Subject: Walking carrier for our wall printer

Hello,

We print low walls on building sites. Our print head hangs from a gantry, and setting up the gantry takes longer than printing. We want a six-legged walking robot that carries the head under its body and walks astride the wall. We would take five a year, for pilot sites and open days.

The head weighs up to 20 kg. It has a 150 mm pilot, eight M8 screws on a 200 mm circle, and a 6 mm pin on the same circle, midway between two screws. It needs 48 V at up to 15 A, Ethernet and an emergency-stop signal. The wall grows to 500 mm high under the robot, and we need a strip 1 m wide clear between the feet. The ground is level and firm, but littered with hoses and rubble up to 100 mm high. A walking speed of 0.1 m/s is enough. It should run for an hour on its own battery.

Four of us have to lift it, so please keep it to 80 kg without the head. With the legs off, the body must fit our van's shelf, which takes 1,000 x 800 x 500 mm.

There is dust, and wet mix splashes about; we don't work in rain. Somebody standing at the front or at the rear must be able to stop the robot, and so must the operator from a distance. It must then stay standing, not fall on the wall. Visitors will gather round it, so the drives and wiring should be covered.

We can pay about 100,000 euros for each robot. We understand that you have a general machine and sheet-metal shop, and outside suppliers for castings, mouldings, composites, printing, welding, finishing and electronics.

Kind regards

# The design

**Half the weight on one foot**

The robot walks on two sets of three feet in turn. In each set the middle leg stands alone on its side, so it carries about half of everything. The gears, motors and brakes come to 6.2 kg a leg, or 37 kg in all, and my piece list adds up to about 93 kg. With the head that is 113 kg, and 113 x 9.81 / 2 gives 554 N on one foot.

The wall sets the leg's lengths. I make the thigh 498 mm between its axes and the shin 541 mm from the knee axis to the centre of the ball. The pitch axis lies 150 mm outside the upright yaw axis. The robot normally stands with its hips 407 mm up and its belly guard 151 mm above the ground. To pass 50 mm above a finished wall it rises by 400 mm. The thigh then points 28 degrees down, and its working range goes to 60. The nearest foot stays more than 0.65 m from the centreline.

For the speed I take a 150 mm step every 1.2 s, which is 0.125 m/s. Turning the thigh up by 16 degrees, with the shin kept upright, lifts the foot 123 mm. Up and down again within 0.6 s is 53 degrees a second, so all joints are laid out for 60.

**The hip decides the drives**

The loaded foot stands 450 mm outside the pitch axis: 554 N x 0.45 m = 249 N m. To keep it there while the thigh is level, at half-built walls, the shin leans in by 5 degrees. The leg's own weight takes off about 25.

A screw actuator on a 100 mm crank is one way to do this. Over 135 degrees its lever shrinks to 38 mm at the ends. With the thigh 60 degrees down the foot still asks for 138 N m, which is 3.6 kN on a screw that sits in dust and wet mix. I choose a closed rotary drive: a size 32 strain-wave gear of 120:1 and a 400 W frameless motor, rated at 180 N m with a peak of 360. The remaining 224 N m is too much for that rating, so a 400 N gas spring pushes the thigh down. At 119 mm from the axis it gives 48 N m and leaves about 176. The model's stance still has the middle right foot 490 mm out, which leaves about 198 (554 N x 0.49 m - 73 N m), more than the rating. That shin must lean in by 2 degrees, like the middle left one, and the steps must be planned to keep a loaded middle foot within 450 mm.

The knee has a size 25 gear of 100:1, rated at 100 N m. Under 554 N that lets the shin lean 19 degrees from upright. The yaw has the same gear size at 80:1, rated at 60 N m, which is 100 N at the foot. Twelve of the eighteen joints thus share one gear size, and all share one driver board.

Every motor shaft has a spring-applied brake. Through the gears these hold 64 N m at the yaw, 300 at the hip and 160 at the knee, so the robot stands when the power is cut.

**Holding a leg at arm's length**

The same 554 N, 0.6 m from the yaw axis, tilts the hip with 332 N m. Hanging the leg from the yaw gear alone would put all of that on the gear's output bearing. I put the hip in a fork instead: the gear holds it in the upper arm, and a needle bearing holds it in the lower arm, about 62 mm below. Each then sees some 5.4 kN sideways.

The fork is bolted to a 7075 mount that stands between two 5 mm frame plates. These are 189 mm apart between their middles, so 554 N at 0.69 m from the mount becomes 2 kN in each plate. A welded tube frame could carry this too, but six mounts would have to be machined true after welding. Laser-cut plates with dowel holes place them without that. One-millimetre aluminium bands are screwed to both plates as shear webs. With the belly panel and four braces they close the box, and the lid bears none of the legs' load.

The head's ring is bolted under the lower plate. Two posts and two bent hangers tie that region to the upper plate.

**Tubes and feet**

Thigh and shin are 75 x 1.5 mm carbon tubes, bought cut to length. At 250 N m such a tube sees 40 MPa (250,000 / 6,240 mm³). Aluminium tubes of the same size would add 0.24 kg a leg, and I am short of mass already. The tubes are bonded into turned collars. At hip and knee these are dowelled and screwed to milled 7075 brackets; at the shin's lower end the collar takes the foot's case.

Each foot has a plunger with 4 mm of travel. A light spring of about 1.4 N/mm holds it out, and a proximity sensor sees it close. Under load the plunger rests on a solid shoulder, so the spring carries only 26 N of the weight.

**Thirty equal legs a year**

Five robots need thirty legs. I make all six legs of a robot the same, not left and right, so brackets and covers come in one version and each jig serves at least thirty pieces. A mould costing 5,000 euros would add 167 euros to each of the first year's thirty covers, and a leg has many different covers. At this price I have them sintered in nylon powder, with 1.3 mm walls. Housings, shafts and collars are turned, brackets are milled from block or plate, and sheet parts are laser-cut. Gears, motors, brakes, bearings and gas springs are catalogue parts.

**Wiring, assembly and service**

A 48 V, 1.3 kWh battery lies low in the body. With the head drawing its full 15 A, the legs about 10 A, and the computer, relays, camera and lights about 40 W, an hour takes 1.24 kWh ((25 A x 48 V + 40 W) x 1 h), and a 1 kWh pack would stop after 48 minutes. The frame's braces leave no room for a longer or wider pack, so this one is 99 mm high. One cable goes to each leg and runs from drive to drive, with sealed plugs that fit from outside the closed covers. It loops free past the hip and runs inside the thigh tube.

The frame, battery and electronics go together first, then the bands. Each leg is built and tested on the bench, lowered on to its dowels and held by two M8 screws. The lower arm with its bearing follows from below. For transport the leg comes off the same way, and no gear is opened.

**Check against the brief**

- Head, 20 kg: to be tested. The hip works at about 176 of its rated 180 N m for half of each stride, so its heating needs a long trial. That is with the foot 450 mm out; the drawn stance asks for 198 at the middle right hip and must be corrected first.
- Head's connections: met for a pilot up to 12 mm long, since a hatch closes the opening above that, and for screws and a pin that reach in no more than 8 mm. The ring has the 150 mm opening, the eight M8 threads and the pin hole; a belly socket gives 48 V at 15 A, Ethernet and the stop signal.
- Wall 500 mm high, 1 m strip: met for the robot itself, with 50 mm over the wall and about 1.3 m between the feet. The head's size isn't given; it must fit the guard's 256 mm opening, and if it hangs below the guard, the robot must stand higher.
- Obstacles of 100 mm: met. The foot lifts 123 mm, of which its plunger takes back 4, and the guard clears 151 mm.
- 0.1 m/s: to be tested; 0.125 by calculation.
- One hour: to be tested; 63 minutes by calculation with the head drawing its full 15 A (1,300 Wh / (25 A x 48 V + 40 W) = 1.05 h). That counts on about 10 A for the legs, which must be measured; above 11 A the hour is lost. So it is once the pack has aged by 5%, so a taller pack must be worked out.
- 80 kg: missed, at about 93 kg. Taking the legs off helps, and each hip mount has a window for a lifting sling. With its legs on it must go by hoist, on slings that hang upright from a lifting frame, since slanting ones would crush the lid; four people lift only the body, which is less than 56 kg (93 kg less 37 kg of drives). Would that suit you?
- Van shelf: met, at 907 x 684 x 419 mm without legs.
- Stopping: there is a button at each end and a radio stop, and the brakes hold 300 N m at a hip that needs 176, or 198 as drawn. A stop in mid-step is to be tested.
- Dust and splashes: to be tested. The drives are sealed; the body is only shielded.
- Covering: the drives are covered, but the cable loops at the hips are not, so this is missed in part. Each loop needs a flexible sleeve, and so do the foot's lead where it comes out at the knee and each leg's cable between the body and the yaw drive's cover.
- 100,000 euros: not costed. Equal legs, printed covers, catalogue gears and the shared board serve it, but the piece list must be priced before release, beginning with the eighteen drives.

Three weak spots remain. I estimate that a foot gives 7 mm under 100 N from the side and that the head's ring sinks 2 mm on three feet; both affect print accuracy and must be measured. A leg can use its full yaw range only when its neighbours stand aside, so the controller lets it turn that far only once they do.

The model that follows doesn't have the sleeves yet. Next come:

1. Your answer on lifting. It holds up release, since a no means lighter legs.
2. A measured walking current, to show that the pack lasts the hour. This holds up release too.
3. A trial of the sleeves over a leg's whole range. This holds up release as well, since visitors will gather round the robot.
4. The middle right leg's corrected stance, a taller pack and a priced piece list. These hold up release too.

design.py (build123d, millimetres) builds the pieces and their assembly, and ends with product, the parts list, where each made piece names the folder of its shop programs. Its other words: bodies: what moves as one, the first standing still; joins: how the copies of a body hold; joints: a tree, each at 0 in the pose drawn; stops: copies that meet at the end of a range; loops: pins that close a linkage; couples: gears, screws, belts and cables; springs: their two ends; cables: drawn only; order: each copy with the way it comes from, and how far; show: about six seconds of the product at work; carries: the load of its use; yearly: how many are made in a year; spec: the ratings, loads, sizes and flows of such a product; drives: what moves each axis; tools: tool points with their payload; balances: it walks, flies, swims or balances. Part 1 of 4:

FILE: design.py
"""A six-legged walking carrier for a wall printer: body, six equal legs, eighteen strain-wave joints."""

import math
from collections import namedtuple
from functools import cache

from build123d import *


# ---------------------------------------------------------------- body
NOSE_Y, TAIL_Y, MID_Y, HALF_WIDTH = -455, 432, -15, 320
NOSE_FLAT, NOSE_R, CHEEK_R, TAIL_R = 40, 240, 600, 200
BAND_T, BAND_Z0, BAND_Z1, BAND_GAP, RIVET_D, RIVET_L = 1, 284, 480, 0.4, 2.4, 6
BAND_EDGE = 0.2  # the bands' rims are broken by brushing
BELLY_T, FRAME_T = 1, 5
FLOOR_Z = BAND_Z0 + 1 + BELLY_T
DECK_Z, ROOF_Z = FLOOR_Z + FRAME_T, BAND_Z1 - FRAME_T
RIM_W, TIE_W, BRACE_W, RAIL_X, RAIL_W, WEB_R = 18, 20, 12, 105, 16, 10  # members of the two frames
WINDOW, WINDOW_S, WINDOW_Z, WINDOW_R = 68, 61, 386, 5
PANE, PANE_T, PANE_Y = 76, 2, -438
CAMERA, CAMERA_DEPTH, CAMERA_PITCH, LENS_D = 36, 16, 24, 18
LIGHT_S, LIGHT_LENGTH, LIGHT_Z, LIGHT_H, LIGHT_T = 150, 194, 313, 22, 6
LID_Z, LID_SKIRT, LID_RISE, LID_T, LID_PLAY, LID_FULLNESS = 463, 20, 86, 2, 3, 2.45
LID_SEAMS, LID_RIB_T, LID_RIB, LID_NESTING = (-155, 130), 3, 12, 26.5
LID_SLOT, LID_RIVETS, SPLICE_PITCH, SPLICE_W, SPLICE_T, SPLICE_DROP, SPLICE_END = 7, 13, 80, 10, 2, 14, 85
STOP_SETBACK, STOP_Z, STOP_TILT, STOP_SEAT, STOP_HOLE = 31, 512, 45, (64, 52), 22.3  # IEC 60947-5-1 panel hole
GUARD_R, GUARD_DEPTH, GUARD_EDGE, GUARD_T, GUARD_SOLE, GUARD_FLANGE = 205, 134, 24, 1.6, 3.2, 14
GUARD_HOLE = 4.8  # ISO 273 coarse for M4, since the print's length scatters
TOOL_BORE, TOOL_D, TOOL_T, TOOL_CIRCLE, TOOL_FIX_CIRCLE, TOOL_SOCKET = 157, 216, 8, 200, 180, (150, -80, 22)
POST_X, POST_D, HANGER_X, HANGER_W, HANGER_T, HANGER_FOOT = 114, 10, (134, 262), 16, 2, 9
BATTERY, BATTERY_Y, STRAP_W, STRAP_T, STRAP_FOOT, STRAP_R, STRAP_END = (300, 150, 99), 192, 20, 1.5, 22, 2, 8
BATTERY_PAD, PAD_FREE, BUFFER, BUFFER_SQUEEZE = 4, 6, (15, 20), 0.5  # the straps squeeze the foam by a third
STRAP_RISE = BATTERY[2] + BATTERY_PAD
POWER_BOARD, POWER_BOARD_Y, POWER_HOLE_INSET, POWER_LIFT, BOARD_T = (160, 110), -215, 6, 15, 1.6

# ---------------------------------------------------------------- skeleton of a leg
HIP_Z, HIP_STANDOFF, FRONT_MOUNT, REAR_MOUNT = 407, 80, -32, 22
COXA, THIGH_RUN, TUBE_DROP, KNEE_DROP, SHIN, SHIN_Y = 150, 474, 58, 95, 541, -15
THIGH = math.hypot(THIGH_RUN, TUBE_DROP + KNEE_DROP)
THIGH_SLANT = math.degrees(math.atan2(TUBE_DROP + KNEE_DROP, THIGH_RUN))
YAW_RANGE, PITCH_RANGE, KNEE_RANGE, FOOT_TRAVEL = (-57, 57), (-62, 77), (-2, 152), 4  # from stop to stop; the controller keeps 2 degrees inside
# For a leg's whole sweep its neighbours first stand at these angles, rearward from their mounts.
MAKE_WAY = {"front": {}, "middle": {"front": -28, "rear": 45}, "rear": {"middle": -25}}
# Heading of each leg, and how far its shin leans in under the knee.
STANCE = {"front left": (-35, 5), "middle left": (49, 2), "rear left": (55, 3), "rear right": (134, 2), "middle right": (139, -2), "front right": (-145, 5)}

# ---------------------------------------------------------------- hip fork and link (origin: yaw axis, level with the pitch axis)
MOUNT_W, MOUNT_BACK, MOUNT_FACE, MOUNT_NOSE, MOUNT_FILLET = 48, -98, -84, -58, 6.5
ARM_BOLT_X, MOUNT_BOLT_Y, MOUNT_DOWEL_Y, MOUNT_BOSS, MOUNT_SCOOP = -69, 8, 19, 22, 5
DOWEL_D, DOWEL_UNDER = 6, 0.01  # a pin's tight hole is reamed so much under size
FRAME_PIN_L, FRAME_PIN_HEAD, DIAMOND_LAND = 12, 4.5, 1.5  # the pins between a hip mount and the frames
YAW_OUT, UPPER_ARM_T, UPPER_ARM_R = -4, 10, 54
LOWER_ARM_TOP, LOWER_ARM_T, LOWER_ARM_R, FORK_SCREW_X = -52, 11, 24, -40
HUB_R, HUB_BOTTOM, HUB_FLOOR, HUB_POCKET, BEAM_END, BEAM_Y, BEAM_HOLES = 31.5, -50, 8, (28, 56), 78, 8, ((53, 12, 16),)
YAW_STOP_R, YAW_STOP_PIN, YAW_STOP_DROP, EAR_W = 36, (8, 30), 10, 14
PITCH_OUT, RING_T, HIP_RING_R, WEB_BACK, TONGUE_T = 58, 10, 70, 27, 15
Stop = namedtuple("Stop", "r d lugs high dog")  # two round lugs on a gear's ring, between its bolts, and the dog on its lever
HIP_STOP, KNEE_STOP = Stop(63.3, 13, (-115, 65), 15, 14), Stop(49, 10, (-190, -10), 10, 12)
LAP_SCREWS, LAP_DOWELS = ((38, -40), (68, -14)), ((38, -14), (68, -40))
PILOT_D, PILOT_H, PILOT_PLAY = 15, 3, 0.03
GAS_HIP, GAS_KNEE, GAS_Y, EYE_W, LUG_R = (-15, 122), (-28, 152), -8, 10, 10
SHOULDER_THREAD = 11  # under the shoulder of an ISO 7379 screw 8 on M6
GAS_ROD_D, GAS_ROD, GAS_BARREL_D, GAS_BARREL, GAS_NECK, GAS_EYE, GAS_BUSH, GAS_PIN = 6, 294, 15, 290, 18, 15, 10, 8  # 314 to 554 between the eyes

# ---------------------------------------------------------------- thigh, knee and shin
TUBE_D, TUBE_WALL, GLUE_GAP = 75, 1.5, 0.2
COLLAR_D, COLLAR_L, COLLAR_BASE, COLLAR_SCREW, COLLAR_WAY, COLLAR_BORE, NOTCH_W, NOTCH_L = 80, 46, 6, 17, 29, 22, 20, 34
BLOCK_W, BLOCK_H, BLOCK_T, BLOCK_R, ARM_T = 48, 56, 15, 3, 8
ROOT_FACE, KNEE_FACE, SHIN_FACE, KNEE_OUT = 88, -98, 94, 2
Lever = namedtuple("Lever", "r rim wall rise")  # a dish: its radius at the gear, the height of its rim, the rim's thickness, and its far end above the block's middle
THIGH_LEVER, SHIN_LEVER, KNEE_RING_R, WEB_T = Lever(41, 19, 5, 6), Lever(32.5, 20, 4, 0), 54.5, 14
GROOVE_W, GROOVE_L, GROOVE_R = 12, 25, 5  # lets the trunk's plug past the thigh's two blocks
ANKLE_TOP, TUBE_SEAT, ANKLE_FLOOR, ANKLE_JOINT, ANKLE_STEPS = 398, 424, 429, 432, ((COLLAR_D, 435), (66, 486), (52, 517))
STEM_TOP, GUIDE_TOP, GUIDE_END, GUIDE_D, STEM_D, SPRING_D, SPRING_WIRE = 443, 491, 499, 24, 20, 34, 2
ANKLE_END, BALL_D, SOLE_T, SOLE_D, SENSOR_GAP = ANKLE_STEPS[-1][1], 58, 4, 50, 2
SPRING_COILS, SPRING_FREE, SPRING_FITTED = 3, 34, ANKLE_END - GUIDE_END - 2
UPPER_RING, LOWER_RING, FOOT_CUP = (92, 423, 442), (76, 468, 486), (60, 535)

# ---------------------------------------------------------------- shells
SHELL_T, SHELL_GAP, SHELL_THREAD = 1.3, 1.5, 8
YAW_SHELL_R, YAW_SHELL_TOP, YAW_RIBS, YAW_SHELL_SCREWS, LAMP, LENS_T = 56.5, 103, 28, (-90, 90), (28, 9), 1
FORK_SHELL_R, FORK_SHELL_BOTTOM = 48, -77
HIP_DRUM_R, HIP_RIGHT, HIP_LEFT, HIP_SEAM, HIP_NOTCH, HIP_SHELF = 75, -74, 84, 56, (-32, 20), 24
HIP_CHEEK = ((-89, -62, 24), (-22, -62, 24), (3, 138, 14), (-89, 138, 56))  # corners and their radii
HIP_POD, HIP_SHELL_SCREWS, CHEEK_SCREWS = (-43, 88, 40), (35, -85), ((-22, 88), (-18, 104))
KNEE_DRUM_R, KNEE_RIGHT, KNEE_SEAM, KNEE_COVER_Y, KNEE_POD = 76, -121, -12, -68, (-15, 85, 46)
SHIN_DRUM_R, KNEE_LEFT, KNEE_SHELL_SCREWS, KNEE_SLOT = 82, 70, (-10, 170), (38, 76, 9)
THIGH_CAP_SCREWS, SHIN_CAP_SCREWS = (110, (58, -46)), ((38, 12), (62, -12))  # the first stands at an angle on the lever's rim
SHIN_PLUGS, SHIN_VENTS = ((-26, -48), (30, -24)), ((133, 34), (121, 50), (131, 60), (94, 60), (57, 60))  # (x, z) on the cap's face; (angle, y) on its rim
THIGH_PLUGS, ROOT_LUGS = ((30, 17), (-22, -38)), ((62, -98), (98, -103))  # (x, z) on the cap's face, and under the neck's seam
# Sections of the three necks: x, y from and to, z from and to, fullness.
ROOT_NECK = ((14, -40, 68, -66, -24, 3), (46, -44, 72, -92, -18, 3), (78, -46, 68, -103, -13, 2.8), (110, -43.5, 43.5, -101.5, -14.5, 2))
KNEE_NECK = ((-121, -43.5, 43.5, 51.5, 138.5, 2), (-92, -45, 45, 49, 140, 2.3), (-55, -48, 50, 36, 140, 2.8), (-15, -48, 54, 16, 130, 3), (22, -44, 52, 4, 100, 3), (50, -36, 44, 0, 52, 3))
SHIN_NECK = ((35, -54, 50, -54, 54, 2.8), (62, -58, 44, -50, 50, 2.7), (86, -60, 35, -46, 46, 2.4), (107, -58.5, 28.5, -43.5, 43.5, 2))

# ---------------------------------------------------------------- drives (origin: output face, z toward the driver)
Gear = namedtuple("Gear", "nose flange front back bolts bolt bolt_circle bolt_length cup out_screw out_circle out_length stator grams")
GEAR_25 = Gear(86, 107, 26, 36, 8, 5, 96, 25, 62, 8, 42, 16, 76, (560, 390, 150))  # the catalogue interfaces of sizes 25 and 32
GEAR_32 = Gear(113, 138, 32, 45, 12, 6, 125, 30, 82, 10, 55, 20, 94, (1100, 780, 320))
OUT_SCREWS, PLATE_T, FLANGE_T, BARREL_WALL, END_WALL, WAIST_RAMP = 8, 3, 3, 2, 4, 2
BEARING_D, BEARING_BORE, BEARING_W, BEARING_SPLIT, FRONT_BEARING, WAVE_WASHER = 26, 17, 5, 20, 5.5, (25.5, 21, 1)
REAR_LIP, END_PLAY = (23.5, 0.9), 0.3  # the shoulder under the rear bearing's outer ring, and the ring's room to float above it
REAR_PROUD = REAR_LIP[1] + END_PLAY + BEARING_W - END_WALL
SHAFT_END, SHAFT_BORE, ROTOR_BORE, BRAKE_BORE, ENCODER_BORE, FLAT, PRESS, SLIP = 14, 11, 20, 15, 13.5, 0.5, 0.02, 0.02
FLAT_PLAY = 0.1  # across a shaft's flats in a bought hub; the bond fills it
SHAFT_SEAL, QUILL_SEAL = (23, 3), (14, 4)  # ISO 6194 lip seals: outside diameter and width
Brake = namedtuple("Brake", "d disc high torque watts grams")
YAW_BRAKE, HIP_BRAKE, KNEE_BRAKE = Brake(48, 38, 12, 0.8, 5, (105, 18)), Brake(68, 52, 15, 2.5, 9, (255, 35)), Brake(54, 44, 15, 1.6, 6, (165, 25))
BRAKE_EAR, MAGNET_H, SENSOR_AIR, MOTOR_RING, OUTPUT_RING_D = 3, 3.5, 1.5, (56, 41), 30
NECK_D, NECK_BORE, COVER_T, COVER_LAP, COVER_ROOM, SEAL_CORD, NECK_GAP = 82, 76, 1.2, 14, 15, 1.5, 4
AIR_HOLE_D, AIR_HOLE_R, TRUNK_D, FOOT_LEAD_D, LIGHT_PIPE_D, LEAD_WAY_D = 18, 26, 7, 3, 3, 8
DRIVER_D, DRIVER_HOLE, STANDOFF_CIRCLE, STANDOFF_ANGLES, COVER_SCREWS = 79, 7, 64, (55, 175, 295), (25, 205)
PORT_ANGLES, PORT_D, PORT_RISE, PHASE_LEAD, BRAKE_LEAD, STATUS_LAMP, FOOT_SOCKET = (0, 110), 12, 7.6, (31, 235), (32, 325), (26, 155), (20, 55)
PLUG_D, PLUG_SEAL, PLUG_NOSE, PLUG_GRIP, PLUG_WAY_D, ELBOW_AXIS, ELBOW_TAIL, ELBOW_SLANTS = 14, PORT_D + 1.2, 2.5, 10, 15, 6, 12, (-90, 65)
QUILL_D, QUILL_WALL = 8, 0.5
HIP_CLOCK, KNEE_CLOCK = 65, -10


class Drive:
    """One joint's gear, motor and brake, and the levels that follow from them."""

    def __init__(self, name, gear, ratio, watts, stack, grams, brake, rated, peak):
        self.name, self.gear, self.ratio, self.watts, self.grams, self.brake, self.rated, self.peak = name, gear, ratio, watts, grams, brake, rated, peak
        self.stator0 = gear.back + 7
        self.stator1 = self.stator0 + stack
        self.end = self.stator1 + 2 + END_WALL
        self.rear = self.end + REAR_PROUD - BEARING_W
        self.magnets = self.end + brake.high + 1
        self.board = self.magnets + MAGNET_H + SENSOR_AIR
        self.seat = self.end + BRAKE_EAR
        self.standoff = round(self.board - self.seat)


YAW = Drive("Yaw", GEAR_25, 80, 200, 21, (200, 90), YAW_BRAKE, 60, 150)
HIP = Drive("Hip", GEAR_32, 120, 400, 26, (370, 170), HIP_BRAKE, 180, 360)
KNEE = Drive("Knee", GEAR_25, 100, 300, 26, (270, 120), KNEE_BRAKE, 100, 200)
JOINT_SPEED = 60

# ISO metric coarse: pitch and clearance hole; ISO 4762 head and key; ISO 7380 head, height and key.
THREAD = {3: (0.5, 3.4), 4: (0.7, 4.5), 5: (0.8, 5.5), 6: (1, 6.6), 8: (1.25, 9), 10: (1.5, 11), 12: (1.75, 13.5)}
CAP_HEAD = {3: (5.5, 2.5), 4: (7, 3), 5: (8.5, 4), 6: (10, 5), 8: (13, 6), 10: (16, 8)}
BUTTON_HEAD = {3: (5.7, 1.65, 2), 4: (7.6, 2.2, 2.5), 5: (9.5, 2.75, 3)}
EDGE = 0.4
X, Y, Z = Vector(1, 0, 0), Vector(0, 1, 0), Vector(0, 0, 1)
ON_FLOOR = (Align.CENTER, Align.CENTER, Align.MIN)


# ================================================================ features
def polar(r, angle, z=0.0):
    return Vector(r * math.cos(math.radians(angle)), r * math.sin(math.radians(angle)), z)


def sideways(r, angle, y=0.0):
    """A point of a leg's side view, at an angle from x toward z."""
    return Vector(r * math.cos(math.radians(angle)), y, r * math.sin(math.radians(angle)))


def circle_of(d, count, z, first=0):
    return [polar(d / 2, first + 360 * k / count, z) for k in range(count)]


Bore = namedtuple("Bore", "at along d depth tap thread ream", defaults=(0, 0, False))


def clear(at, along, m, depth):
    return Bore(Vector(at), Vector(along), THREAD[m][1], depth)


def tapped(at, along, m, thread, through=False):
    pitch = THREAD[m][0]
    return Bore(Vector(at), Vector(along), round(m - pitch + 0.01, 1), thread + (0 if through else 2 * pitch), m, thread)


def rod(at, along, d, length, mode=Mode.ADD):
    add(Solid.make_cylinder(d / 2, length, Plane(Vector(at), z_dir=Vector(along))), mode=mode)


def reamed(at, along, d, depth):
    return Bore(Vector(at), Vector(along), d, depth, ream=True)


def lead_in(at, along, d):
    add(Solid.make_cone(d / 2 + EDGE + 0.5, d / 2 - 0.5, EDGE + 1, Plane(at - along * 0.5, z_dir=along)), mode=Mode.SUBTRACT)


def seat_bore(at, along, d, depth):
    rod(at, along, d, depth, Mode.SUBTRACT)
    lead_in(Vector(at), along, d)


def drill(holes):
    tools = [Solid.make_cylinder(h.d / 2, h.depth + 1, Plane(h.at - h.along, z_dir=h.along)) for h in holes if h.depth > h.thread]
    threads = [Solid.make_cylinder(h.tap / 2, h.thread + 1, Plane(h.at - h.along, z_dir=h.along)) for h in holes if h.tap]
    for some in (tools, threads):
        if some:
            add(some, mode=Mode.SUBTRACT)
    for h in holes:
        if h.ream:
            lead_in(h.at, h.along, h.d)


Turning = namedtuple("Turning", "start outside inside")  # steps (diameter, up to z) from z = start; a bore of 0 is solid


def stepped(start, steps, way):
    """(radius, z) along stepped diameters, each sharp corner broken; way is 1 outside and -1 in a bore."""
    points, z0 = [], start
    for k, (d, z1) in enumerate(steps):
        rises = [way * (d - steps[j][0]) / 2 if 0 <= j < len(steps) else 9 for j in (k - 1, k + 1)]
        c0, c1 = (EDGE if d and rise > 2 * EDGE else 0 for rise in rises)
        points += [(d / 2 - way * c0, z0)] * bool(c0) + [(d / 2, z0 + c0), (d / 2, z1 - c1)] + [(d / 2 - way * c1, z1)] * bool(c1)
        z0 = z1
    return points


def spin(points, mode=Mode.ADD):
    with BuildSketch(Plane.XZ) as half:
        Polygon(*points, align=None)
    revolve(half.sketch, Axis.Z, mode=mode)


def turn(piece):
    spin(stepped(piece.start, piece.inside, -1)[::-1] + stepped(piece.start, piece.outside, 1))


def sleeve(d, bore, z0, z1, mode=Mode.ADD):
    spin([(bore / 2, z0), (d / 2, z0), (d / 2, z1), (bore / 2, z1)], mode)


def belt(*circles):
    """The outline of a belt round circles (x, y, r), listed anticlockwise."""
    normals = [math.degrees(math.atan2(b[1] - a[1], b[0] - a[0]) - math.acos((a[2] - b[2]) / math.dist(a[:2], b[:2]))) for a, b in zip(circles, circles[1:] + circles[:1])]
    on = lambda c, angle: Vector(c[0], c[1]) + polar(c[2], angle)
    with BuildSketch() as outline:
        with BuildLine():
            for k, c in enumerate(circles):
                before, after = normals[k - 1], normals[k]
                ThreePointArc(on(c, before), on(c, before + (after - before) % 360 / 2), on(c, after))
                Line(on(c, after), on(circles[(k + 1) % len(circles)], after))
        make_face()
    return outline.sketch


def rounded(corners, inset=0):
    """A convex outline from corners (x, y, r), listed anticlockwise."""
    circles = []
    for before, (x, y, r), after in zip(corners[-1:] + corners[:-1], corners, corners[1:] + corners[:1]):
        a, b = ((Vector(*p[:2]) - Vector(x, y)).normalized() for p in (before, after))
        centre = Vector(x, y) + (a + b) * (r / abs(a.cross(b).Z))
        circles.append((centre.X, centre.Y, r - inset))
    return belt(*circles)


def disc(x, y, r):
    with BuildSketch() as outline:
        with Locations((x, y)):
            Circle(r)
    return outline.sketch


def oblong(x0, x1, y0, y1, r):
    return rounded(((x0, y0, r), (x1, y0, r), (x1, y1, r), (x0, y1, r)))


def blended(outlines, r):
    """Outlines joined, with the corners between them filleted for the cutter."""
    with BuildSketch() as joined:
        add(list(outlines))
        edges = joined.edges()
        ways = lambda v: [e.tangent_at(end) for e in edges for end in (0, 1) if (e.position_at(end) - Vector(v)).length < 1e-4]
        fillet([v for v in joined.vertices() if ways(v)[0].cross(ways(v)[1]).length > 0.02], r)
    return joined.sketch


def pad(outline, z0, z1, low=0, high=0, plane=Plane.XY):
    """An outline extruded from z0 to z1, with its lower and upper edges rounded."""
    with BuildPart() as solid:
        extrude(plane.offset(z0) * outline, z1 - z0, dir=plane.z_dir)
        for r, end in ((low, 0), (high, -1)):
            if r > 0:
                fillet(solid.faces().sort_by(Axis(plane.origin, plane.z_dir))[end].edges(), r)
    return solid.part


def across(outline, y0, y1, right=0, left=0):
    """A side view (x, z) extruded across the leg from y0 to y1."""
    return pad(outline, -y1, -y0, left, right, Plane.XZ)


def beyond(y, way):
    """All on one side of a parting plane across the leg."""
    return across(disc(0, 0, 400), *sorted((y, y + 300 * way)))


def neck(rows, wall=0, past=(0, 0)):
    """A smooth body along x through sections, or the room inside it, which runs past its ends."""
    sections = []
    for k, (x, y0, y1, z0, z1, fullness) in enumerate(rows):
        x += past[1] if k == len(rows) - 1 else -past[0] if k == 0 else 0
        bulge = lambda v: math.copysign(abs(v) ** (2 / fullness), v)
        ring = [(x, (y0 + y1) / 2 + ((y1 - y0) / 2 - wall) * bulge(p.X), (z0 + z1) / 2 + ((z1 - z0) / 2 - wall) * bulge(p.Y)) for p in circle_of(2, 16, 0, -78.75)]
        sections.append(Wire([Edge.make_spline([Vector(p) for p in ring], periodic=True, parameters=list(range(17)))]))
    return Solid.make_loft(sections)


def largest(part):
    return Part([max(part.solids(), key=lambda s: s.volume)])


# ================================================================ the body's wall
def wall_runs():
    """(length, turn) of each straight and arc of the band's middle, anticlockwise from the nose."""
    nose, cheek = (NOSE_FLAT, NOSE_Y + NOSE_R), (HALF_WIDTH - CHEEK_R, MID_Y)
    far = math.dist(nose, cheek)
    slant = math.degrees(math.atan2(cheek[1] - nose[1], cheek[0] - nose[0]) - math.acos((NOSE_R - CHEEK_R) / far))
    arc = lambda r, angle: ((r - BAND_T / 2) * math.radians(angle), angle)
    half = [(NOSE_FLAT, 0), arc(NOSE_R, 90 + slant), (math.sqrt(far**2 - (CHEEK_R - NOSE_R) ** 2), 0), arc(CHEEK_R, -slant), (TAIL_Y - TAIL_R - MID_Y, 0), arc(TAIL_R, 90), (HALF_WIDTH - TAIL_R, 0)]
    return half + half[::-1]


RUNS = wall_runs()
GIRTH = sum(length for length, _ in RUNS)
KNOTS = [sum(length for length, _ in RUNS[:k]) for k in range(len(RUNS))]


def wall(s, out=0.0, z=0.0):
    """The point s along the band and out from its outer face, and the way that the band faces there."""
    point, facing, s = Vector(0, NOSE_Y + BAND_T / 2), -90, s % GIRTH
    for length, angle in RUNS:
        run = min(s, length)
        if angle:
            r, swing = length / math.radians(angle), angle * run / length
            point, facing = point - polar(r, facing) + polar(r, facing + swing), facing + swing
        else:
            point += polar(run, facing + 90)
        s -= run
    return point + polar(out + BAND_T / 2, facing, z), facing


def into_wall(s, out, z):
    point, facing = wall(s, out, z)
    return point, polar(-1, facing)


def knots_between(s0, s1):
    inner = sorted(k + lap * GIRTH for j, k in enumerate(KNOTS) if j % 7 for lap in (-1, 0, 1) if s0 + 0.01 < k + lap * GIRTH < s1 - 0.01)
    return [s0, *inner, s1]


def wall_edges(s0, s1, out):
    knots = knots_between(s0, s1)
    spots = [[wall(s, out)[0] for s in (a, (a + b) / 2, b)] for a, b in zip(knots, knots[1:])]
    return [Edge.make_line(a, c) if (b - (a + c) / 2).length < 1e-6 else Edge.make_three_point_arc(a, b, c) for a, b, c in spots]


def strip(s0, s1, inner, outer):
    ends = [Edge.make_line(wall(s, inner)[0], wall(s, outer)[0]) for s in (s0, s1)]
    return Face(Wire(wall_edges(s0, s1, inner) + wall_edges(s0, s1, outer) + ends))


def plan(out):
    return Face(Wire(wall_edges(NOSE_FLAT, NOSE_FLAT + GIRTH, out)))


LEFT_MOUNTS = [KNOTS[1] + (NOSE_R - BAND_T / 2) * math.radians(90 + FRONT_MOUNT), KNOTS[4], KNOTS[5] + (TAIL_R - BAND_T / 2) * math.radians(REAR_MOUNT)]
MOUNT_S = LEFT_MOUNTS + [GIRTH - s for s in LEFT_MOUNTS[::-1]]
MOUNTS = [Location(point, (0, 0, facing)) for point, facing in (wall(s, HIP_STANDOFF, HIP_Z) for s in MOUNT_S)]
both_sides = lambda spots: [s for one in spots for s in (one, GIRTH - one)]
LID_SCREWS = both_sides([88, KNOTS[3] - 15, KNOTS[3] + 65, KNOTS[4] + 105, KNOTS[4] + 185, KNOTS[6] - 10])
BAND_ENDS, BAND_PITCH = (28, 46), 80


def screw_row(s0, s1):
    """Along one band, in each frame: two screws at either mount and the rest evenly between."""
    first, last = s0 + BAND_ENDS[1], s1 - BAND_ENDS[1]
    count = round((last - first) / BAND_PITCH)
    return [s0 + BAND_ENDS[0], *(first + (last - first) * k / count for k in range(count + 1)), s1 - BAND_ENDS[0]]


BAND_SCREWS = [s % GIRTH for s0, s1 in zip([MOUNT_S[-1] - GIRTH] + MOUNT_S, MOUNT_S) for s in screw_row(s0, s1)]
TOP_SCREWS = [s for s in BAND_SCREWS if all(abs(s - lid) > 12 for lid in LID_SCREWS)]
RIVET_Z, RIVET_PITCH = 452, 40
RIVETS = ([(k * RIVET_PITCH, RIVET_Z) for k in range(-5, 6)]
          + [(s, WINDOW_Z + k * WINDOW / 2) for s in (-WINDOW_S - WINDOW / 2 - 10, -12, 12, WINDOW_S + WINDOW / 2 + 10) for k in (-1, 0, 1)])
LID_SCREW_Z, BAND_SCREW_Z = ROOF_Z + FRAME_T / 2, FLOOR_Z + FRAME_T / 2
LEG_PORT, LEG_PORT_Z, LEG_PORT_D = 35, HIP_Z + 44, 18  # behind the yaw shell
TAIL_PORTS = {name: (GIRTH / 2 + s, d) for name, s, d in (("Key switch", -90, 19), ("Leg selector", -45, 16), ("Release button", 0, 16), ("Reset button", 45, 16), ("Charge socket", 90, 16))}
TAIL_PORT_Z = 420
spot = lambda frame, *at: (frame * Pos(Vector(*at))).position


# ================================================================ standard parts
def hex_socket(z, key, depth):
    with BuildSketch(Plane.XY.offset(z)) as socket:
        RegularPolygon(key / 2, 6, major_radius=False)
    extrude(socket.sketch, -depth, mode=Mode.SUBTRACT)


def make_cap_screw(m, length):
    head, key = CAP_HEAD[m]
    with BuildPart() as screw:
        Cylinder(head / 2, m, align=ON_FLOOR)
        rod((0, 0, 0), -Z, m, length)
        hex_socket(m, key, 0.55 * m)
    return screw.part


def make_button_screw(m, length):
    head, high, key = BUTTON_HEAD[m]
    with BuildPart() as screw:
        spin([(0, -length), (m / 2, -length), (m / 2, 0), (head / 2, 0), (head / 2, 0.15 * high), (0.4 * head, 0.65 * high), (0.22 * head, high), (0, high)])
        hex_socket(high, key, 0.6 * high)
    return screw.part


def make_shoulder_screw():
    """ISO 7379, shoulder 8 on M6; the shoulder stands on z = 0."""
    with BuildPart() as screw:
        spin([(0, -SHOULDER_THREAD), (3, -SHOULDER_THREAD), (3, 0), (4, 0), (4, EYE_W + 0.2), (6.5, EYE_W + 0.2), (6.5, EYE_W + 5.7), (0, EYE_W + 5.7)])
        hex_socket(EYE_W + 5.7, 4, 3)
    return screw.part


def make_standoff(length, stud):
    with BuildPart() as standoff:
        with BuildSketch():
            RegularPolygon(2.5, 6, major_radius=False)
        extrude(amount=length)
        if stud:
            rod((0, 0, 0), -Z, 3, stud)
        rod((0, 0, length), -Z, 3, 6 if stud else length, Mode.SUBTRACT)
    return standoff.part


def make_ring(d, bore, z0, z1):
    with BuildPart() as ring:
        turn(Turning(z0, [(d, z1)], [(bore, z1)])) if d - bore > 5 * EDGE else sleeve(d, bore, z0, z1)
    return ring.part


def make_dowel(d, length):
    with BuildPart() as dowel:
        turn(Turning(0, [(d + PRESS / 2, length)], [(0, length)]))
    return dowel.part


def make_diamond_pin():
    """Its head is relieved at 60 degrees to two lands, which face along x: along y it leaves its hole free."""
    d, shank = DOWEL_D - SLIP, FRAME_PIN_L - FRAME_PIN_HEAD
    slope = math.tan(math.radians(30))
    tip = math.sqrt(d**2 - DIAMOND_LAND**2) / 2 + DIAMOND_LAND / 2 / slope
    with BuildPart() as pin:
        turn(Turning(0, [(DOWEL_D + PRESS / 2, shank), (d, FRAME_PIN_L)], [(0, FRAME_PIN_L)]))
        with BuildSketch(Plane.XY.offset(shank)):
            Circle(d)
            Polygon((tip, 0), (0, tip * slope), (-tip, 0), (0, -tip * slope), align=None, mode=Mode.SUBTRACT)
        extrude(amount=FRAME_PIN_HEAD, mode=Mode.SUBTRACT)
    return pin.part


def make_cover_seal():
    with BuildPart() as seal:
        Torus(NECK_D / 2 - 1.2 + SEAL_CORD / 2, SEAL_CORD / 2)
    return seal.part


def make_grommet(hole, bore, wall, boot=0):
    """Slit, so that it goes round a finished lead. The wall that it grips lies from z = 0 down."""
    with BuildPart() as grommet:
        r = hole / 2
        spin([(bore / 2, -wall - 1.3), (r + 0.4, -wall - 1.3), (r + 0.4, -wall - 0.5), (r, -wall - 0.5), (r, 0), (r + 1.2, 0), (r + 1.2, 1), (bore / 2, 1)])
        if boot:
            spin([(bore / 2, 1), (r - 1, 1), (r - 2, boot), (bore / 2, boot)])
    return grommet.part


def make_trunk_plug(bore):
    """Its soft nose is squeezed in a cover's port, from z = 0 down; its contacts, which go on into the board's socket, are left out"""
    with BuildPart() as plug:
        turn(Turning(-PLUG_NOSE, [(PLUG_SEAL, 0), (PLUG_D, PLUG_GRIP)], [(TRUNK_D, PLUG_GRIP - 2), (bore, PLUG_GRIP)]))
    return plug.part


def make_elbow_plug():
    """The same plug with the trunk leaving along x."""
    with BuildPart() as plug:
        rod((0, 0, 0), -Z, PLUG_SEAL, PLUG_NOSE)
        add(pad(disc(0, 0, PLUG_D / 2), 0, ELBOW_AXIS + 5.5, high=4))
        rod(Z * ELBOW_AXIS, X, TRUNK_D + 2, ELBOW_TAIL)
        rod(Z * ELBOW_AXIS, X, TRUNK_D, ELBOW_TAIL, Mode.SUBTRACT)
        rod(Z * ELBOW_AXIS, -Z, TRUNK_D - 0.2, ELBOW_AXIS + PLUG_NOSE, Mode.SUBTRACT)
    return plug.part


def make_plug(d, bore, length):
    """A headed plug that is pushed into a hole from z = 0 down."""
    with BuildPart() as plug:
        spin([(bore / 2, -length), (d / 2 - 0.3, -length), (d / 2, 1 - length), (d / 2, 0), (d / 2 + 0.7, 0), (d / 2 + 0.7, 0.8), (bore / 2, 0.8)])
    return plug.part


def make_rivet():
    """A blind rivet before it is set; its head stands on z = 0."""
    with BuildPart() as rivet:
        spin([(0, -RIVET_L), (RIVET_D / 2, -RIVET_L), (RIVET_D / 2, 0), (RIVET_D, 0), (RIVET_D, 0.3), (RIVET_D / 2, 0.9), (0, 0.9)])
    return rivet.part


# ================================================================ drives
def gear_bolts(gear, z):
    return circle_of(gear.bolt_circle, gear.bolts, z, 180 / gear.bolts)


def ring_bolts(gear, clock, y):
    """The same bolts in a leg's side view."""
    return [sideways(gear.bolt_circle / 2, clock + 360 * (k + 0.5) / gear.bolts, y) for k in range(gear.bolts)]


def gear_bolt_holes(gear, z, depth):
    return [clear(p, Z, gear.bolt, depth) for p in gear_bolts(gear, z)]


def output_threads(gear):
    return [tapped(p, Z, gear.out_screw, 15) for p in circle_of(gear.out_circle, OUT_SCREWS, 0)]


def make_circular_spline(gear):
    """The gear's case: circular spline, outer race of the crossed-roller bearing and lip seal."""
    race, teeth, pilot = gear.cup / 2 + 2, gear.cup / 2 + 0.2, gear.nose / 2 - 5
    with BuildPart() as case:
        spin([(race, 1), (gear.nose / 2 - EDGE, 1), (gear.nose / 2, 1 + EDGE), (gear.nose / 2, gear.front), (gear.flange / 2, gear.front), (gear.flange / 2, gear.back),
              (pilot, gear.back), (pilot, gear.back + 1.5), (teeth, gear.back + 1.5), (teeth, gear.back - 12), (race, gear.back - 12)])
        drill(gear_bolt_holes(gear, gear.front, gear.back - gear.front))
    return case.part


def make_flexspline(gear):
    """The gear's output: flange, inner race and flexspline cup. The O-ring that comes with it seals the flange on its lever."""
    race, cup = gear.cup / 2 + 1.95, gear.cup / 2
    with BuildPart() as output:
        spin([(PILOT_D / 2, 0), (race, 0), (race, 16), (cup, 16), (cup, gear.back), (cup - 1, gear.back), (cup - 1, 19),
              (QUILL_D / 2 + 0.05, 19), (QUILL_D / 2 + 0.05, 7), (QUILL_D / 2 - QUILL_WALL, 7), (QUILL_D / 2 - QUILL_WALL, 4), (PILOT_D / 2, 4)])
        drill(output_threads(gear))
    return output.part


def flatted(d, z0, z1):
    """A round seat with two flats across x."""
    return pad(disc(0, 0, d / 2) & oblong(FLAT - d / 2, d / 2 - FLAT, -d, d, 1), z0, z1)


def make_wave_generator(gear):
    """Its hub is bored to order: round for the quill's seal, then with two flats for the shaft."""
    cam, z = gear.cup / 2 - 1.2, gear.back - 12
    with BuildPart() as generator:
        spin([(0, z), (13, z), (13, z + 2), (cam, z + 2), (cam, gear.back), (13, gear.back), (13, gear.back + 1), (0, gear.back + 1)])
        rod(Z * z, Z, QUILL_SEAL[0], QUILL_SEAL[1], Mode.SUBTRACT)
        add(flatted(SHAFT_END, z, gear.back + 1), mode=Mode.SUBTRACT)
    return generator.part


def bearing_plate_turning(gear):
    z, top = gear.back, gear.back + FRONT_BEARING + BEARING_W
    return Turning(z, [(gear.flange, z + PLATE_T), (gear.stator - PILOT_PLAY, z + 4.5), (BEARING_D + 5, top)],
                   [(gear.nose - 10 + PILOT_PLAY, z + 1.7), (SHAFT_SEAL[0], z + FRONT_BEARING), (BEARING_D + SLIP, top)])


def bearing_plate_holes(gear):
    return gear_bolt_holes(gear, gear.back, PLATE_T)


def make_bearing_plate(gear):
    with BuildPart() as plate:
        turn(bearing_plate_turning(gear))
        drill(bearing_plate_holes(gear))
    return plate.part


def housing_turning(drive):
    """The rear bearing floats in its bore under a wave washer, so that only the front one locates the shaft; it stands proud, and centres the brake."""
    gear, z, top = drive.gear, drive.gear.back + PLATE_T, drive.board - NECK_GAP
    barrel = [(gear.stator + 2 * BARREL_WALL, drive.stator1 + 4)] * (gear.stator > NECK_D)
    inside = [(gear.stator, drive.stator1), (gear.stator - 4, drive.stator1 + 2), (REAR_LIP[0], drive.rear - END_PLAY), (BEARING_D + SLIP, drive.end), (NECK_BORE, top)]
    return Turning(z, [(gear.flange, z + FLANGE_T), *barrel, (NECK_D - 0.1, top)], inside)


def housing_waist(drive):
    """(radius, z) along the barrel from the flange to the cover's lap, where the stator is smaller than the neck."""
    r, z0, z1 = drive.gear.stator / 2 + BARREL_WALL, drive.gear.back + PLATE_T + FLANGE_T, drive.board - COVER_LAP
    return [(drive.gear.flange / 2, z0), (r, z0), (r, z1 - WAIST_RAMP), (NECK_D / 2, z1)] if r < NECK_D / 2 else []


def seal_groove(drive):
    """Diameter of its floor, and its two flanks; the cover's screws lie outside the seal."""
    top = drive.board - NECK_GAP
    return NECK_D - 2.4, top - 3.5, top - 1.5


COVER_SCREW_Z = -10.5


def housing_holes(drive):
    gear = drive.gear
    return (gear_bolt_holes(gear, gear.back + PLATE_T, FLANGE_T)
            + [tapped(polar(STANDOFF_CIRCLE / 2, a, drive.end), -Z, 3, END_WALL, True) for a in STANDOFF_ANGLES]
            + [Bore(p, -Z, AIR_HOLE_D, END_WALL) for p in circle_of(2 * AIR_HOLE_R, 3, drive.end, PHASE_LEAD[1])]
            + [tapped(polar(NECK_D / 2, a, drive.board + COVER_SCREW_Z), polar(-1, a), 3, (NECK_D - NECK_BORE) / 2 + 0.2, True) for a in COVER_SCREWS])


def make_motor_housing(drive):
    floor, z0, z1 = seal_groove(drive)
    with BuildPart() as housing:
        turn(housing_turning(drive))
        if waist := housing_waist(drive):
            spin(waist, Mode.SUBTRACT)
        sleeve(NECK_D + 2, floor, z0, z1, Mode.SUBTRACT)
        drill(housing_holes(drive))
    return housing.part


def shaft_turning(drive):
    """Generator, seal and front bearing, shoulder, rotor, rear bearing, brake, encoder ring: each goes against a step."""
    z, end = drive.gear.back, drive.magnets + 1
    return Turning(z - 12 + QUILL_SEAL[1] + 0.5,
                   [(SHAFT_END - SLIP, z + 1), (BEARING_BORE + PRESS / 2, z + FRONT_BEARING + BEARING_W), (BEARING_SPLIT - 0.5, drive.stator0 + 5), (ROTOR_BORE + 1.5, drive.stator0 + 6),
                    (ROTOR_BORE - SLIP, drive.rear), (BEARING_BORE - SLIP, drive.rear + BEARING_W), (BRAKE_BORE - SLIP, drive.magnets - 1), (ENCODER_BORE - 2 * SLIP, end)], [(SHAFT_BORE, end)])


def shaft_flats(drive):
    """Width across the flats, and from where to where, of the generator's and the brake's seats."""
    turning, less = shaft_turning(drive), 2 * FLAT + FLAT_PLAY
    return (SHAFT_END - less, turning.start, drive.gear.back + 1), (BRAKE_BORE - less, drive.rear + BEARING_W, drive.magnets - 1)


def make_motor_shaft(drive):
    with BuildPart() as shaft:
        turn(shaft_turning(drive))
        for width, z0, z1 in shaft_flats(drive):
            with Locations((0, 0, z0)), GridLocations(width + 2 * FLAT, 1, 2, 1):
                Box(2 * FLAT, width, z1 - z0, align=ON_FLOOR, mode=Mode.SUBTRACT)
    return shaft.part


def make_stator(drive):
    d, z0, z1 = drive.gear.stator - 0.05, drive.stator0, drive.stator1
    with BuildPart() as stator:
        sleeve(d, round(0.6 * d) + 1, z0, z1)
        sleeve(d + 1, d - 4, z0, z0 + 6, Mode.SUBTRACT)
    return stator.part


def make_rotor(drive):
    d = round(0.6 * drive.gear.stator)
    with BuildPart() as rotor:
        sleeve(d, d - 10, drive.stator0 + 4, drive.stator1 - 2)
        sleeve(d - 10, ROTOR_BORE + 4, drive.stator0 + 10, drive.stator0 + 13)
        sleeve(ROTOR_BORE + 4, ROTOR_BORE, drive.stator0 + 6, drive.stator1 - 3)
    return rotor.part


def make_brake_coil(size):
    r, slot, h = size.d / 2, size.disc / 2 + 1, size.high
    with BuildPart() as brake:
        spin([(10, 0), (r, 0), (r, h), (12, h), (12, h - 2.8), (slot, h - 2.8), (slot, h - 5.2), (10, h - 5.2)])
        seat_bore((0, 0, 0), Z, BEARING_D + SLIP, REAR_PROUD + WAVE_WASHER[2])
        for a in STANDOFF_ANGLES:
            add(pad(belt((*tuple(polar(20, a))[:2], 7), (*tuple(polar(STANDOFF_CIRCLE / 2, a))[:2], 4)), 0, BRAKE_EAR))
            rod(polar(STANDOFF_CIRCLE / 2, a, BRAKE_EAR), Z, 7.5, h, Mode.SUBTRACT)
        rod(polar(*PHASE_LEAD), Z, 7, h, Mode.SUBTRACT)
        drill([clear(polar(STANDOFF_CIRCLE / 2, a), Z, 3, BRAKE_EAR) for a in STANDOFF_ANGLES])
    return brake.part


def make_brake_disc(size):
    with BuildPart() as hub:
        rod(Z * REAR_PROUD, Z, 19, size.high - 2 - REAR_PROUD)
        sleeve(size.disc, 19, size.high - 5, size.high - 3)
        add(flatted(BRAKE_BORE, 0, size.high), mode=Mode.SUBTRACT)
    return hub.part


def make_motor_magnet():
    """Like the output's ring it has many fine poles, whose field dies away within 2 mm: neither sensor feels the other's ring."""
    bore, outer, inner = ENCODER_BORE / 2, MOTOR_RING[0] / 2, MOTOR_RING[1] / 2
    with BuildPart() as ring:
        spin([(bore, -1), (10, -1), (10, 0), (outer, 0), (outer, MAGNET_H), (inner, MAGNET_H), (inner, 1), (bore, 1)])
    return ring.part


def quill_span(drive):
    return 7, drive.magnets + MAGNET_H


def make_quill(drive):
    """Carries the output's angle back to the driver; the knee's also carries the foot lead."""
    with BuildPart() as quill:
        sleeve(QUILL_D, QUILL_D - 2 * QUILL_WALL, *quill_span(drive))
    return quill.part


PHASE_PADS = [polar(*PHASE_LEAD) + polar(5.4 * k, PHASE_LEAD[1] + 90) for k in (-1, 0, 1)]


def make_driver_board():
    with BuildPart() as board:
        sleeve(DRIVER_D, DRIVER_HOLE, 0, BOARD_T)
        drill([Bore(polar(STANDOFF_CIRCLE / 2, a), Z, 3.2, BOARD_T) for a in STANDOFF_ANGLES] + [Bore(p, Z, 1.75, BOARD_T) for p in PHASE_PADS])
    return board.part


COVER_TURNING = Turning(-COVER_LAP, [(NECK_D + 2 * COVER_T, COVER_ROOM + COVER_T)], [(NECK_D, COVER_ROOM), (0, COVER_ROOM + COVER_T)])
COVER_HOLES = ([Bore(polar(NECK_D / 2 + COVER_T, a, PORT_RISE), polar(-1, a), PORT_D, 3) for a in PORT_ANGLES]
               + [clear(polar(NECK_D / 2 + COVER_T, a, COVER_SCREW_Z), polar(-1, a), 3, 3) for a in COVER_SCREWS]
               + [Bore(polar(*STATUS_LAMP, COVER_ROOM + COVER_T), -Z, LIGHT_PIPE_D, COVER_T)])


def make_drive_cover():
    with BuildPart() as cover:
        turn(COVER_TURNING)
        drill(COVER_HOLES)
    return cover.part


# ================================================================ hip fork
UPPER_ARM_TOP = YAW_OUT + GEAR_25.front
NOSE_TOP, LOWER_ARM_BOTTOM = UPPER_ARM_TOP - UPPER_ARM_T, LOWER_ARM_TOP - LOWER_ARM_T
MOUNT_BOLT_X, YAW_SCREW_Z = (MOUNT_BACK + MOUNT_FACE) / 2, UPPER_ARM_TOP - UPPER_ARM_T / 2
ARM_BOLTS = [(ARM_BOLT_X, y) for y in (-MOUNT_BOLT_Y, MOUNT_BOLT_Y)]
MOUNT_BOLTS = [(MOUNT_BOLT_X, y) for y in (-MOUNT_BOLT_Y, MOUNT_BOLT_Y)]
ARM_DOWELS, MOUNT_DOWELS = ([(x, y) for y in (-MOUNT_DOWEL_Y, MOUNT_DOWEL_Y)] for x in (ARM_BOLT_X, MOUNT_BOLT_X))
MOUNT_ENDS, NOSE_FACES = ((DECK_Z - HIP_Z, Z), (ROOF_Z - HIP_Z, -Z)), ((LOWER_ARM_TOP, Z), (NOSE_TOP, -Z))
MOUNT_HOLES = ([tapped((x, y, z), way, 8, 16) for spots, faces in ((MOUNT_BOLTS, MOUNT_ENDS), (ARM_BOLTS, NOSE_FACES)) for x, y in spots for z, way in faces]
               + [reamed((x, y, z), way, DOWEL_D - DOWEL_UNDER, 12) for spots, faces in ((MOUNT_DOWELS, MOUNT_ENDS), (ARM_DOWELS, NOSE_FACES)) for x, y in spots for z, way in faces])
MOUNT_WINDOW = (-87, -63, -31, -9, MOUNT_FILLET)  # takes a sling, to lift the robot by


def mount_outline():
    z0, z1 = DECK_Z - HIP_Z, ROOF_Z - HIP_Z
    with BuildSketch() as outline:
        Polygon((MOUNT_BACK, z0), (MOUNT_FACE, z0), (MOUNT_FACE, LOWER_ARM_TOP), (MOUNT_NOSE, LOWER_ARM_TOP), (MOUNT_NOSE, NOSE_TOP), (MOUNT_FACE, NOSE_TOP), (MOUNT_FACE, z1), (MOUNT_BACK, z1), align=None)
        fillet([v for v in outline.vertices() if abs(v.X - MOUNT_FACE) < 0.1 and z0 + 1 < v.Y < z1 - 1], MOUNT_FILLET)
        add(oblong(MOUNT_BACK - 20, MOUNT_BACK + MOUNT_SCOOP, z0 + MOUNT_BOSS, z1 - MOUNT_BOSS, MOUNT_FILLET), mode=Mode.SUBTRACT)
    return outline.sketch


def make_hip_mount():
    """The post between the two frames, with the nose that the fork's arms are bolted to."""
    with BuildPart() as mount:
        add(across(mount_outline(), -MOUNT_W / 2, MOUNT_W / 2))
        add(across(oblong(*MOUNT_WINDOW), -MOUNT_W, MOUNT_W), mode=Mode.SUBTRACT)
        drill(MOUNT_HOLES)
    return mount.part


def arm_outline(r, grow=0):
    tail = MOUNT_FACE + MOUNT_FILLET + 4.5
    return belt((0, 0, r + grow), (tail, MOUNT_W / 2 - 4, 4 + grow), (tail, 4 - MOUNT_W / 2, 4 + grow))


UPPER_ARM_HOLES = ([tapped(p, -Z, GEAR_25.bolt, UPPER_ARM_T, True) for p in gear_bolts(GEAR_25, UPPER_ARM_TOP)]
                   + [clear((x, y, UPPER_ARM_TOP), -Z, 8, UPPER_ARM_T) for x, y in ARM_BOLTS] + [reamed((x, y, UPPER_ARM_TOP), -Z, DOWEL_D + SLIP, UPPER_ARM_T) for x, y in ARM_DOWELS]
                   + [tapped(polar(UPPER_ARM_R, a, YAW_SCREW_Z), polar(-1, a), 3, 7) for a in YAW_SHELL_SCREWS])


def make_upper_arm():
    with BuildPart() as arm:
        add(pad(arm_outline(UPPER_ARM_R), NOSE_TOP, UPPER_ARM_TOP))
        seat_bore((0, 0, UPPER_ARM_TOP), -Z, GEAR_25.nose + PILOT_PLAY, UPPER_ARM_T)
        drill(UPPER_ARM_HOLES)
    return arm.part


FORK_BEARING, JOURNAL_D, INNER_RING_W = (37, 30, 12), 25, 12.5  # HK 3012 on LR 25x30x12.5
FORK_SEAT = FORK_BEARING[0] - 1.5 * PRESS
FORK_BOSS_R, FORK_BOSS_T = LOWER_ARM_R - 1, FORK_BEARING[2] + 1  # the boss under the arm carries the cup's whole width and its shoulder
LOWER_ARM_HOLES = ([clear((x, y, LOWER_ARM_TOP), -Z, 8, LOWER_ARM_T) for x, y in ARM_BOLTS] + [reamed((x, y, LOWER_ARM_TOP), -Z, DOWEL_D + SLIP, LOWER_ARM_T) for x, y in ARM_DOWELS]
                   + [tapped((FORK_SCREW_X, 0, LOWER_ARM_TOP), -Z, 3, LOWER_ARM_T, True)])


EAR_ANGLE = YAW_RANGE[1] + math.degrees(math.asin((EAR_W + YAW_STOP_PIN[0]) / 2 / YAW_STOP_R))


def ear_outline(way):
    return belt((0, 0, EAR_W / 2), (*tuple(polar(YAW_STOP_R - 1, way * EAR_ANGLE))[:2], EAR_W / 2))


def lower_arm_outline():
    """Its two ears stop the pin under the yaw hub."""
    with BuildSketch() as outline:
        add([arm_outline(LOWER_ARM_R), ear_outline(-1), ear_outline(1)])
        offset(amount=MOUNT_FILLET)
        offset(amount=-MOUNT_FILLET)
    return outline.sketch


def make_lower_arm():
    with BuildPart() as arm:
        add(pad(lower_arm_outline(), LOWER_ARM_BOTTOM, LOWER_ARM_TOP))
        rod((0, 0, LOWER_ARM_BOTTOM), -Z, 2 * FORK_BOSS_R, FORK_BOSS_T - LOWER_ARM_T)
        seat_bore((0, 0, LOWER_ARM_TOP), -Z, FORK_SEAT, FORK_BEARING[2])
        rod((0, 0, LOWER_ARM_TOP), -Z, FORK_BEARING[0] - 4, FORK_BOSS_T, Mode.SUBTRACT)
        drill(LOWER_ARM_HOLES)
    return arm.part


YAW_PIN = Turning(LOWER_ARM_TOP - INNER_RING_W, [(JOURNAL_D - PILOT_PLAY, LOWER_ARM_TOP), (HUB_POCKET[0], HUB_BOTTOM), (PILOT_D + PRESS, YAW_OUT - 1), (PILOT_D - PILOT_PLAY, YAW_OUT + PILOT_H)], [(0, YAW_OUT + PILOT_H)])
YAW_PIN_HOLES = [Bore(Z * (YAW_OUT + PILOT_H), -Z, 10, 40)]  # blind, so that no dust gets up the quill and the pin is solid where it leaves the hub


def make_yaw_pin():
    """Pilots the yaw hub in the gear above and carries it in the bearing below"""
    with BuildPart() as pin:
        turn(YAW_PIN)
        drill(YAW_PIN_HOLES)
    return pin.part


# ================================================================ links
HIP_RING_Y, KNEE_RING_Y = PITCH_OUT - GEAR_32.front, KNEE_OUT - GEAR_25.front
PITCH_AXIS = Vector(COXA, 0, 0)
GAS_POST = PITCH_AXIS + Vector(GAS_HIP[0], GAS_Y + EYE_W / 2 + 0.1, GAS_HIP[1])
GAS_LUG = Vector(GAS_KNEE[0], GAS_Y - EYE_W / 2 - 0.1, GAS_KNEE[1])
HUB_SCREWS = circle_of(GEAR_25.out_circle, OUT_SCREWS, YAW_OUT - HUB_FLOOR)
HIP_PLATE_Y, TONGUE_Y = HIP_RING_Y + RING_T, HIP_RING_Y + TONGUE_T
YAW_STOP_AT = Vector(YAW_STOP_R, 0, HUB_BOTTOM)

HIP_PLATE_HOLES = ([tapped(PITCH_AXIS + p, Y, GEAR_32.bolt, RING_T, True) for p in ring_bolts(GEAR_32, HIP_CLOCK, HIP_RING_Y)]
                   + [clear((GAS_POST.X, HIP_RING_Y, GAS_POST.Z), Y, 6, RING_T)]
                   + [tapped(PITCH_AXIS + Vector(x, HIP_RING_Y, z), Y, 3, RING_T, True) for x, z in CHEEK_SCREWS]
                   + [clear((x, HIP_RING_Y, z), Y, 8, TONGUE_T) for x, z in LAP_SCREWS] + [reamed((x, HIP_RING_Y, z), Y, DOWEL_D + SLIP, TONGUE_T) for x, z in LAP_DOWELS]
                   + [tapped(PITCH_AXIS + sideways(HIP_RING_R, a, HIP_RING_Y + RING_T / 2), sideways(-1, a), 3, SHELL_THREAD) for a in HIP_SHELL_SCREWS])
YAW_HUB_HOLES = ([reamed(p, Z, d, YAW_OUT - HUB_BOTTOM) for p, d in ((Z * HUB_BOTTOM, PILOT_D), (YAW_STOP_AT, YAW_STOP_PIN[0] - DOWEL_UNDER))]
                 + [Bore(Vector(x, y, HUB_BOTTOM), Z, d, YAW_OUT - HUB_BOTTOM) for x, y, d in BEAM_HOLES] + [clear(p, Z, 8, HUB_FLOOR) for p in HUB_SCREWS]
                 + [tapped((x, HIP_RING_Y, z), -Y, 8, 12) for x, z in LAP_SCREWS] + [reamed((x, HIP_RING_Y, z), -Y, DOWEL_D - DOWEL_UNDER, 12) for x, z in LAP_DOWELS])


def stop_circle(stop, angle):
    return *tuple(polar(stop.r, angle))[:2], stop.d / 2


def lugs_outline(stop):
    return Sketch([disc(*stop_circle(stop, a)).face() for a in stop.lugs])


def dog_outline(stop, turns):
    """On a lever: it meets a lug when the lever has turned to either of these angles."""
    touch = 2 * math.degrees(math.asin(stop.d / 2 / stop.r))
    return belt(stop_circle(stop, stop.lugs[0] + touch - min(turns)), stop_circle(stop, stop.lugs[1] - touch - max(turns))) - disc(0, 0, stop.r - stop.d / 2 + 0.3)


def horn_outline(grow=0):
    return belt((GAS_HIP[0], GAS_HIP[1], LUG_R + grow), (-28, 45, 16 + grow))


def hub_outline():
    return blended([disc(0, 0, HUB_R), belt((0, 0, HIP_RING_Y), (BEAM_END - 3, BEAM_Y + 3, 3), (BEAM_END - 3, HIP_RING_Y - 3, 3))], 10)


def make_yaw_hub():
    """Bolted under the yaw gear; its beam carries the hip plate."""
    with BuildPart() as hub:
        add(pad(hub_outline(), HUB_BOTTOM, YAW_OUT))
        sleeve(HUB_POCKET[1], HUB_POCKET[0], HUB_BOTTOM, YAW_OUT - HUB_FLOOR, Mode.SUBTRACT)
        drill(YAW_HUB_HOLES)
    return hub.part


def hip_plate_outline():
    """The origin is on the pitch axis."""
    return blended([disc(0, 0, HIP_RING_R), horn_outline(), oblong(WEB_BACK - COXA, -30, HUB_BOTTOM, YAW_OUT, 6)], 10)


def tongue_outline():
    """The thick part of the tongue, up to the gear's bolts."""
    return oblong(WEB_BACK - COXA, -30, HUB_BOTTOM, YAW_OUT, 6) - disc(0, 0, GEAR_32.bolt_circle / 2 + 4.5)


def make_hip_plate():
    """The ring that takes the hip gear, its tongue, its two stops and the horn for the gas spring."""
    with BuildPart() as plate:
        with Locations(PITCH_AXIS):
            add(across(hip_plate_outline(), HIP_RING_Y, HIP_PLATE_Y))
            add(across(tongue_outline(), HIP_PLATE_Y, TONGUE_Y))
            add(across(lugs_outline(HIP_STOP), HIP_PLATE_Y, HIP_PLATE_Y + HIP_STOP.high))
        seat_bore(PITCH_AXIS + Y * HIP_RING_Y, Y, GEAR_32.nose + PILOT_PLAY, RING_T + HIP_STOP.high)
        drill(HIP_PLATE_HOLES)
    return plate.part


GAS_POST_D, GAS_POST_L = 12, HIP_RING_Y - GAS_POST.Y
GAS_POST_HOLES = [tapped((0, 0, 0), Z, 6, SHOULDER_THREAD + 2), tapped((0, 0, GAS_POST_L), -Z, 6, 12)]


def make_gas_spring_post():
    with BuildPart() as post:
        rod((0, 0, 0), Z, GAS_POST_D, GAS_POST_L)
        drill(GAS_POST_HOLES)
    return post.part


def block_holes(face, way, pins, bore=COLLAR_BORE):
    """The collar's four screws and two dowels, in the face that it stands on."""
    return ([tapped(face + Y * y + Z * z, way, 6, 11.5) for y in (-COLLAR_SCREW, COLLAR_SCREW) for z in (-COLLAR_SCREW, COLLAR_SCREW)]
            + [reamed(face + pins * (side * COLLAR_SCREW), way, DOWEL_D - DOWEL_UNDER, 7) for side in (-1, 1)] + [Bore(face, way, bore, BLOCK_T)])


def output_holes(gear, y):
    return [clear(sideways(gear.out_circle / 2, 360 * k / OUT_SCREWS, y), Y, gear.out_screw, ARM_T) for k in range(OUT_SCREWS)]


def block_outline(x0, x1, z, grow=0):
    return oblong(x0 - grow, x1 + grow, z - BLOCK_H / 2 - grow, z + BLOCK_H / 2 + grow, BLOCK_R + grow)


def lever_outline(lever, seat, grow=0):
    """The arm from a gear's output to its block."""
    corner = lambda x, side: (x, seat.Z + side * (BLOCK_H / 2 - BLOCK_R), BLOCK_R + grow)
    heel = [corner(seat.X - BLOCK_T + BLOCK_R, -1)] if seat.Z else []
    return belt((0, 0, lever.r + grow), *heel, corner(seat.X - BLOCK_R, -1), corner(seat.X - BLOCK_R, 1))


def dish_outline(lever, seat):
    """The pocket inside the arm's rim."""
    r = 9
    corner = lambda side: (seat.X - 2 * lever.wall - r, seat.Z + lever.rise + side * (BLOCK_H / 2 - lever.wall - r), r)
    return belt((0, 0, lever.r - lever.wall), corner(-1), corner(1))


ROOT_SEAT, KNEE_SEAT, SHIN_SEAT = Vector(ROOT_FACE, 0, -TUBE_DROP), Vector(KNEE_FACE, 0, KNEE_DROP), Vector(SHIN_FACE, SHIN_Y, 0)
KNEE_CHEEK_SCREW = KNEE_SEAT + Vector(BLOCK_T / 2, BLOCK_W / 2, 0)
SHIN_SHROUD_SCREW = SHIN_SEAT + Vector(-BLOCK_T / 2, -BLOCK_W / 2, 8.5)
ROOT_SHROUD_SCREW = ROOT_SEAT + Vector(-BLOCK_T / 2, -BLOCK_W / 2, -BLOCK_H / 2 + 4)
THIGH_CAP_SEATS = [sideways(THIGH_LEVER.r - THIGH_LEVER.wall / 2, THIGH_CAP_SCREWS[0], PITCH_OUT + THIGH_LEVER.rim), Vector(THIGH_CAP_SCREWS[1][0], PITCH_OUT + ARM_T, THIGH_CAP_SCREWS[1][1])]
SHIN_CAP_SEATS, SHIN_LEAD_WAY = [Vector(x, KNEE_OUT + ARM_T, z) for x, z in SHIN_CAP_SCREWS], SHIN_SEAT + Y * (COLLAR_WAY + 2)
THIGH_ROOT_HOLES = (output_holes(GEAR_32, PITCH_OUT) + block_holes(ROOT_SEAT, -X, Z) + [Bore(ROOT_SEAT + Y * 40, -X, 25, BLOCK_T), tapped(ROOT_SHROUD_SCREW, Y, 3, SHELL_THREAD)]
                    + [tapped(THIGH_CAP_SEATS[0], -Y, 3, SHELL_THREAD), tapped(THIGH_CAP_SEATS[1], -Y, 3, ARM_T, True)])
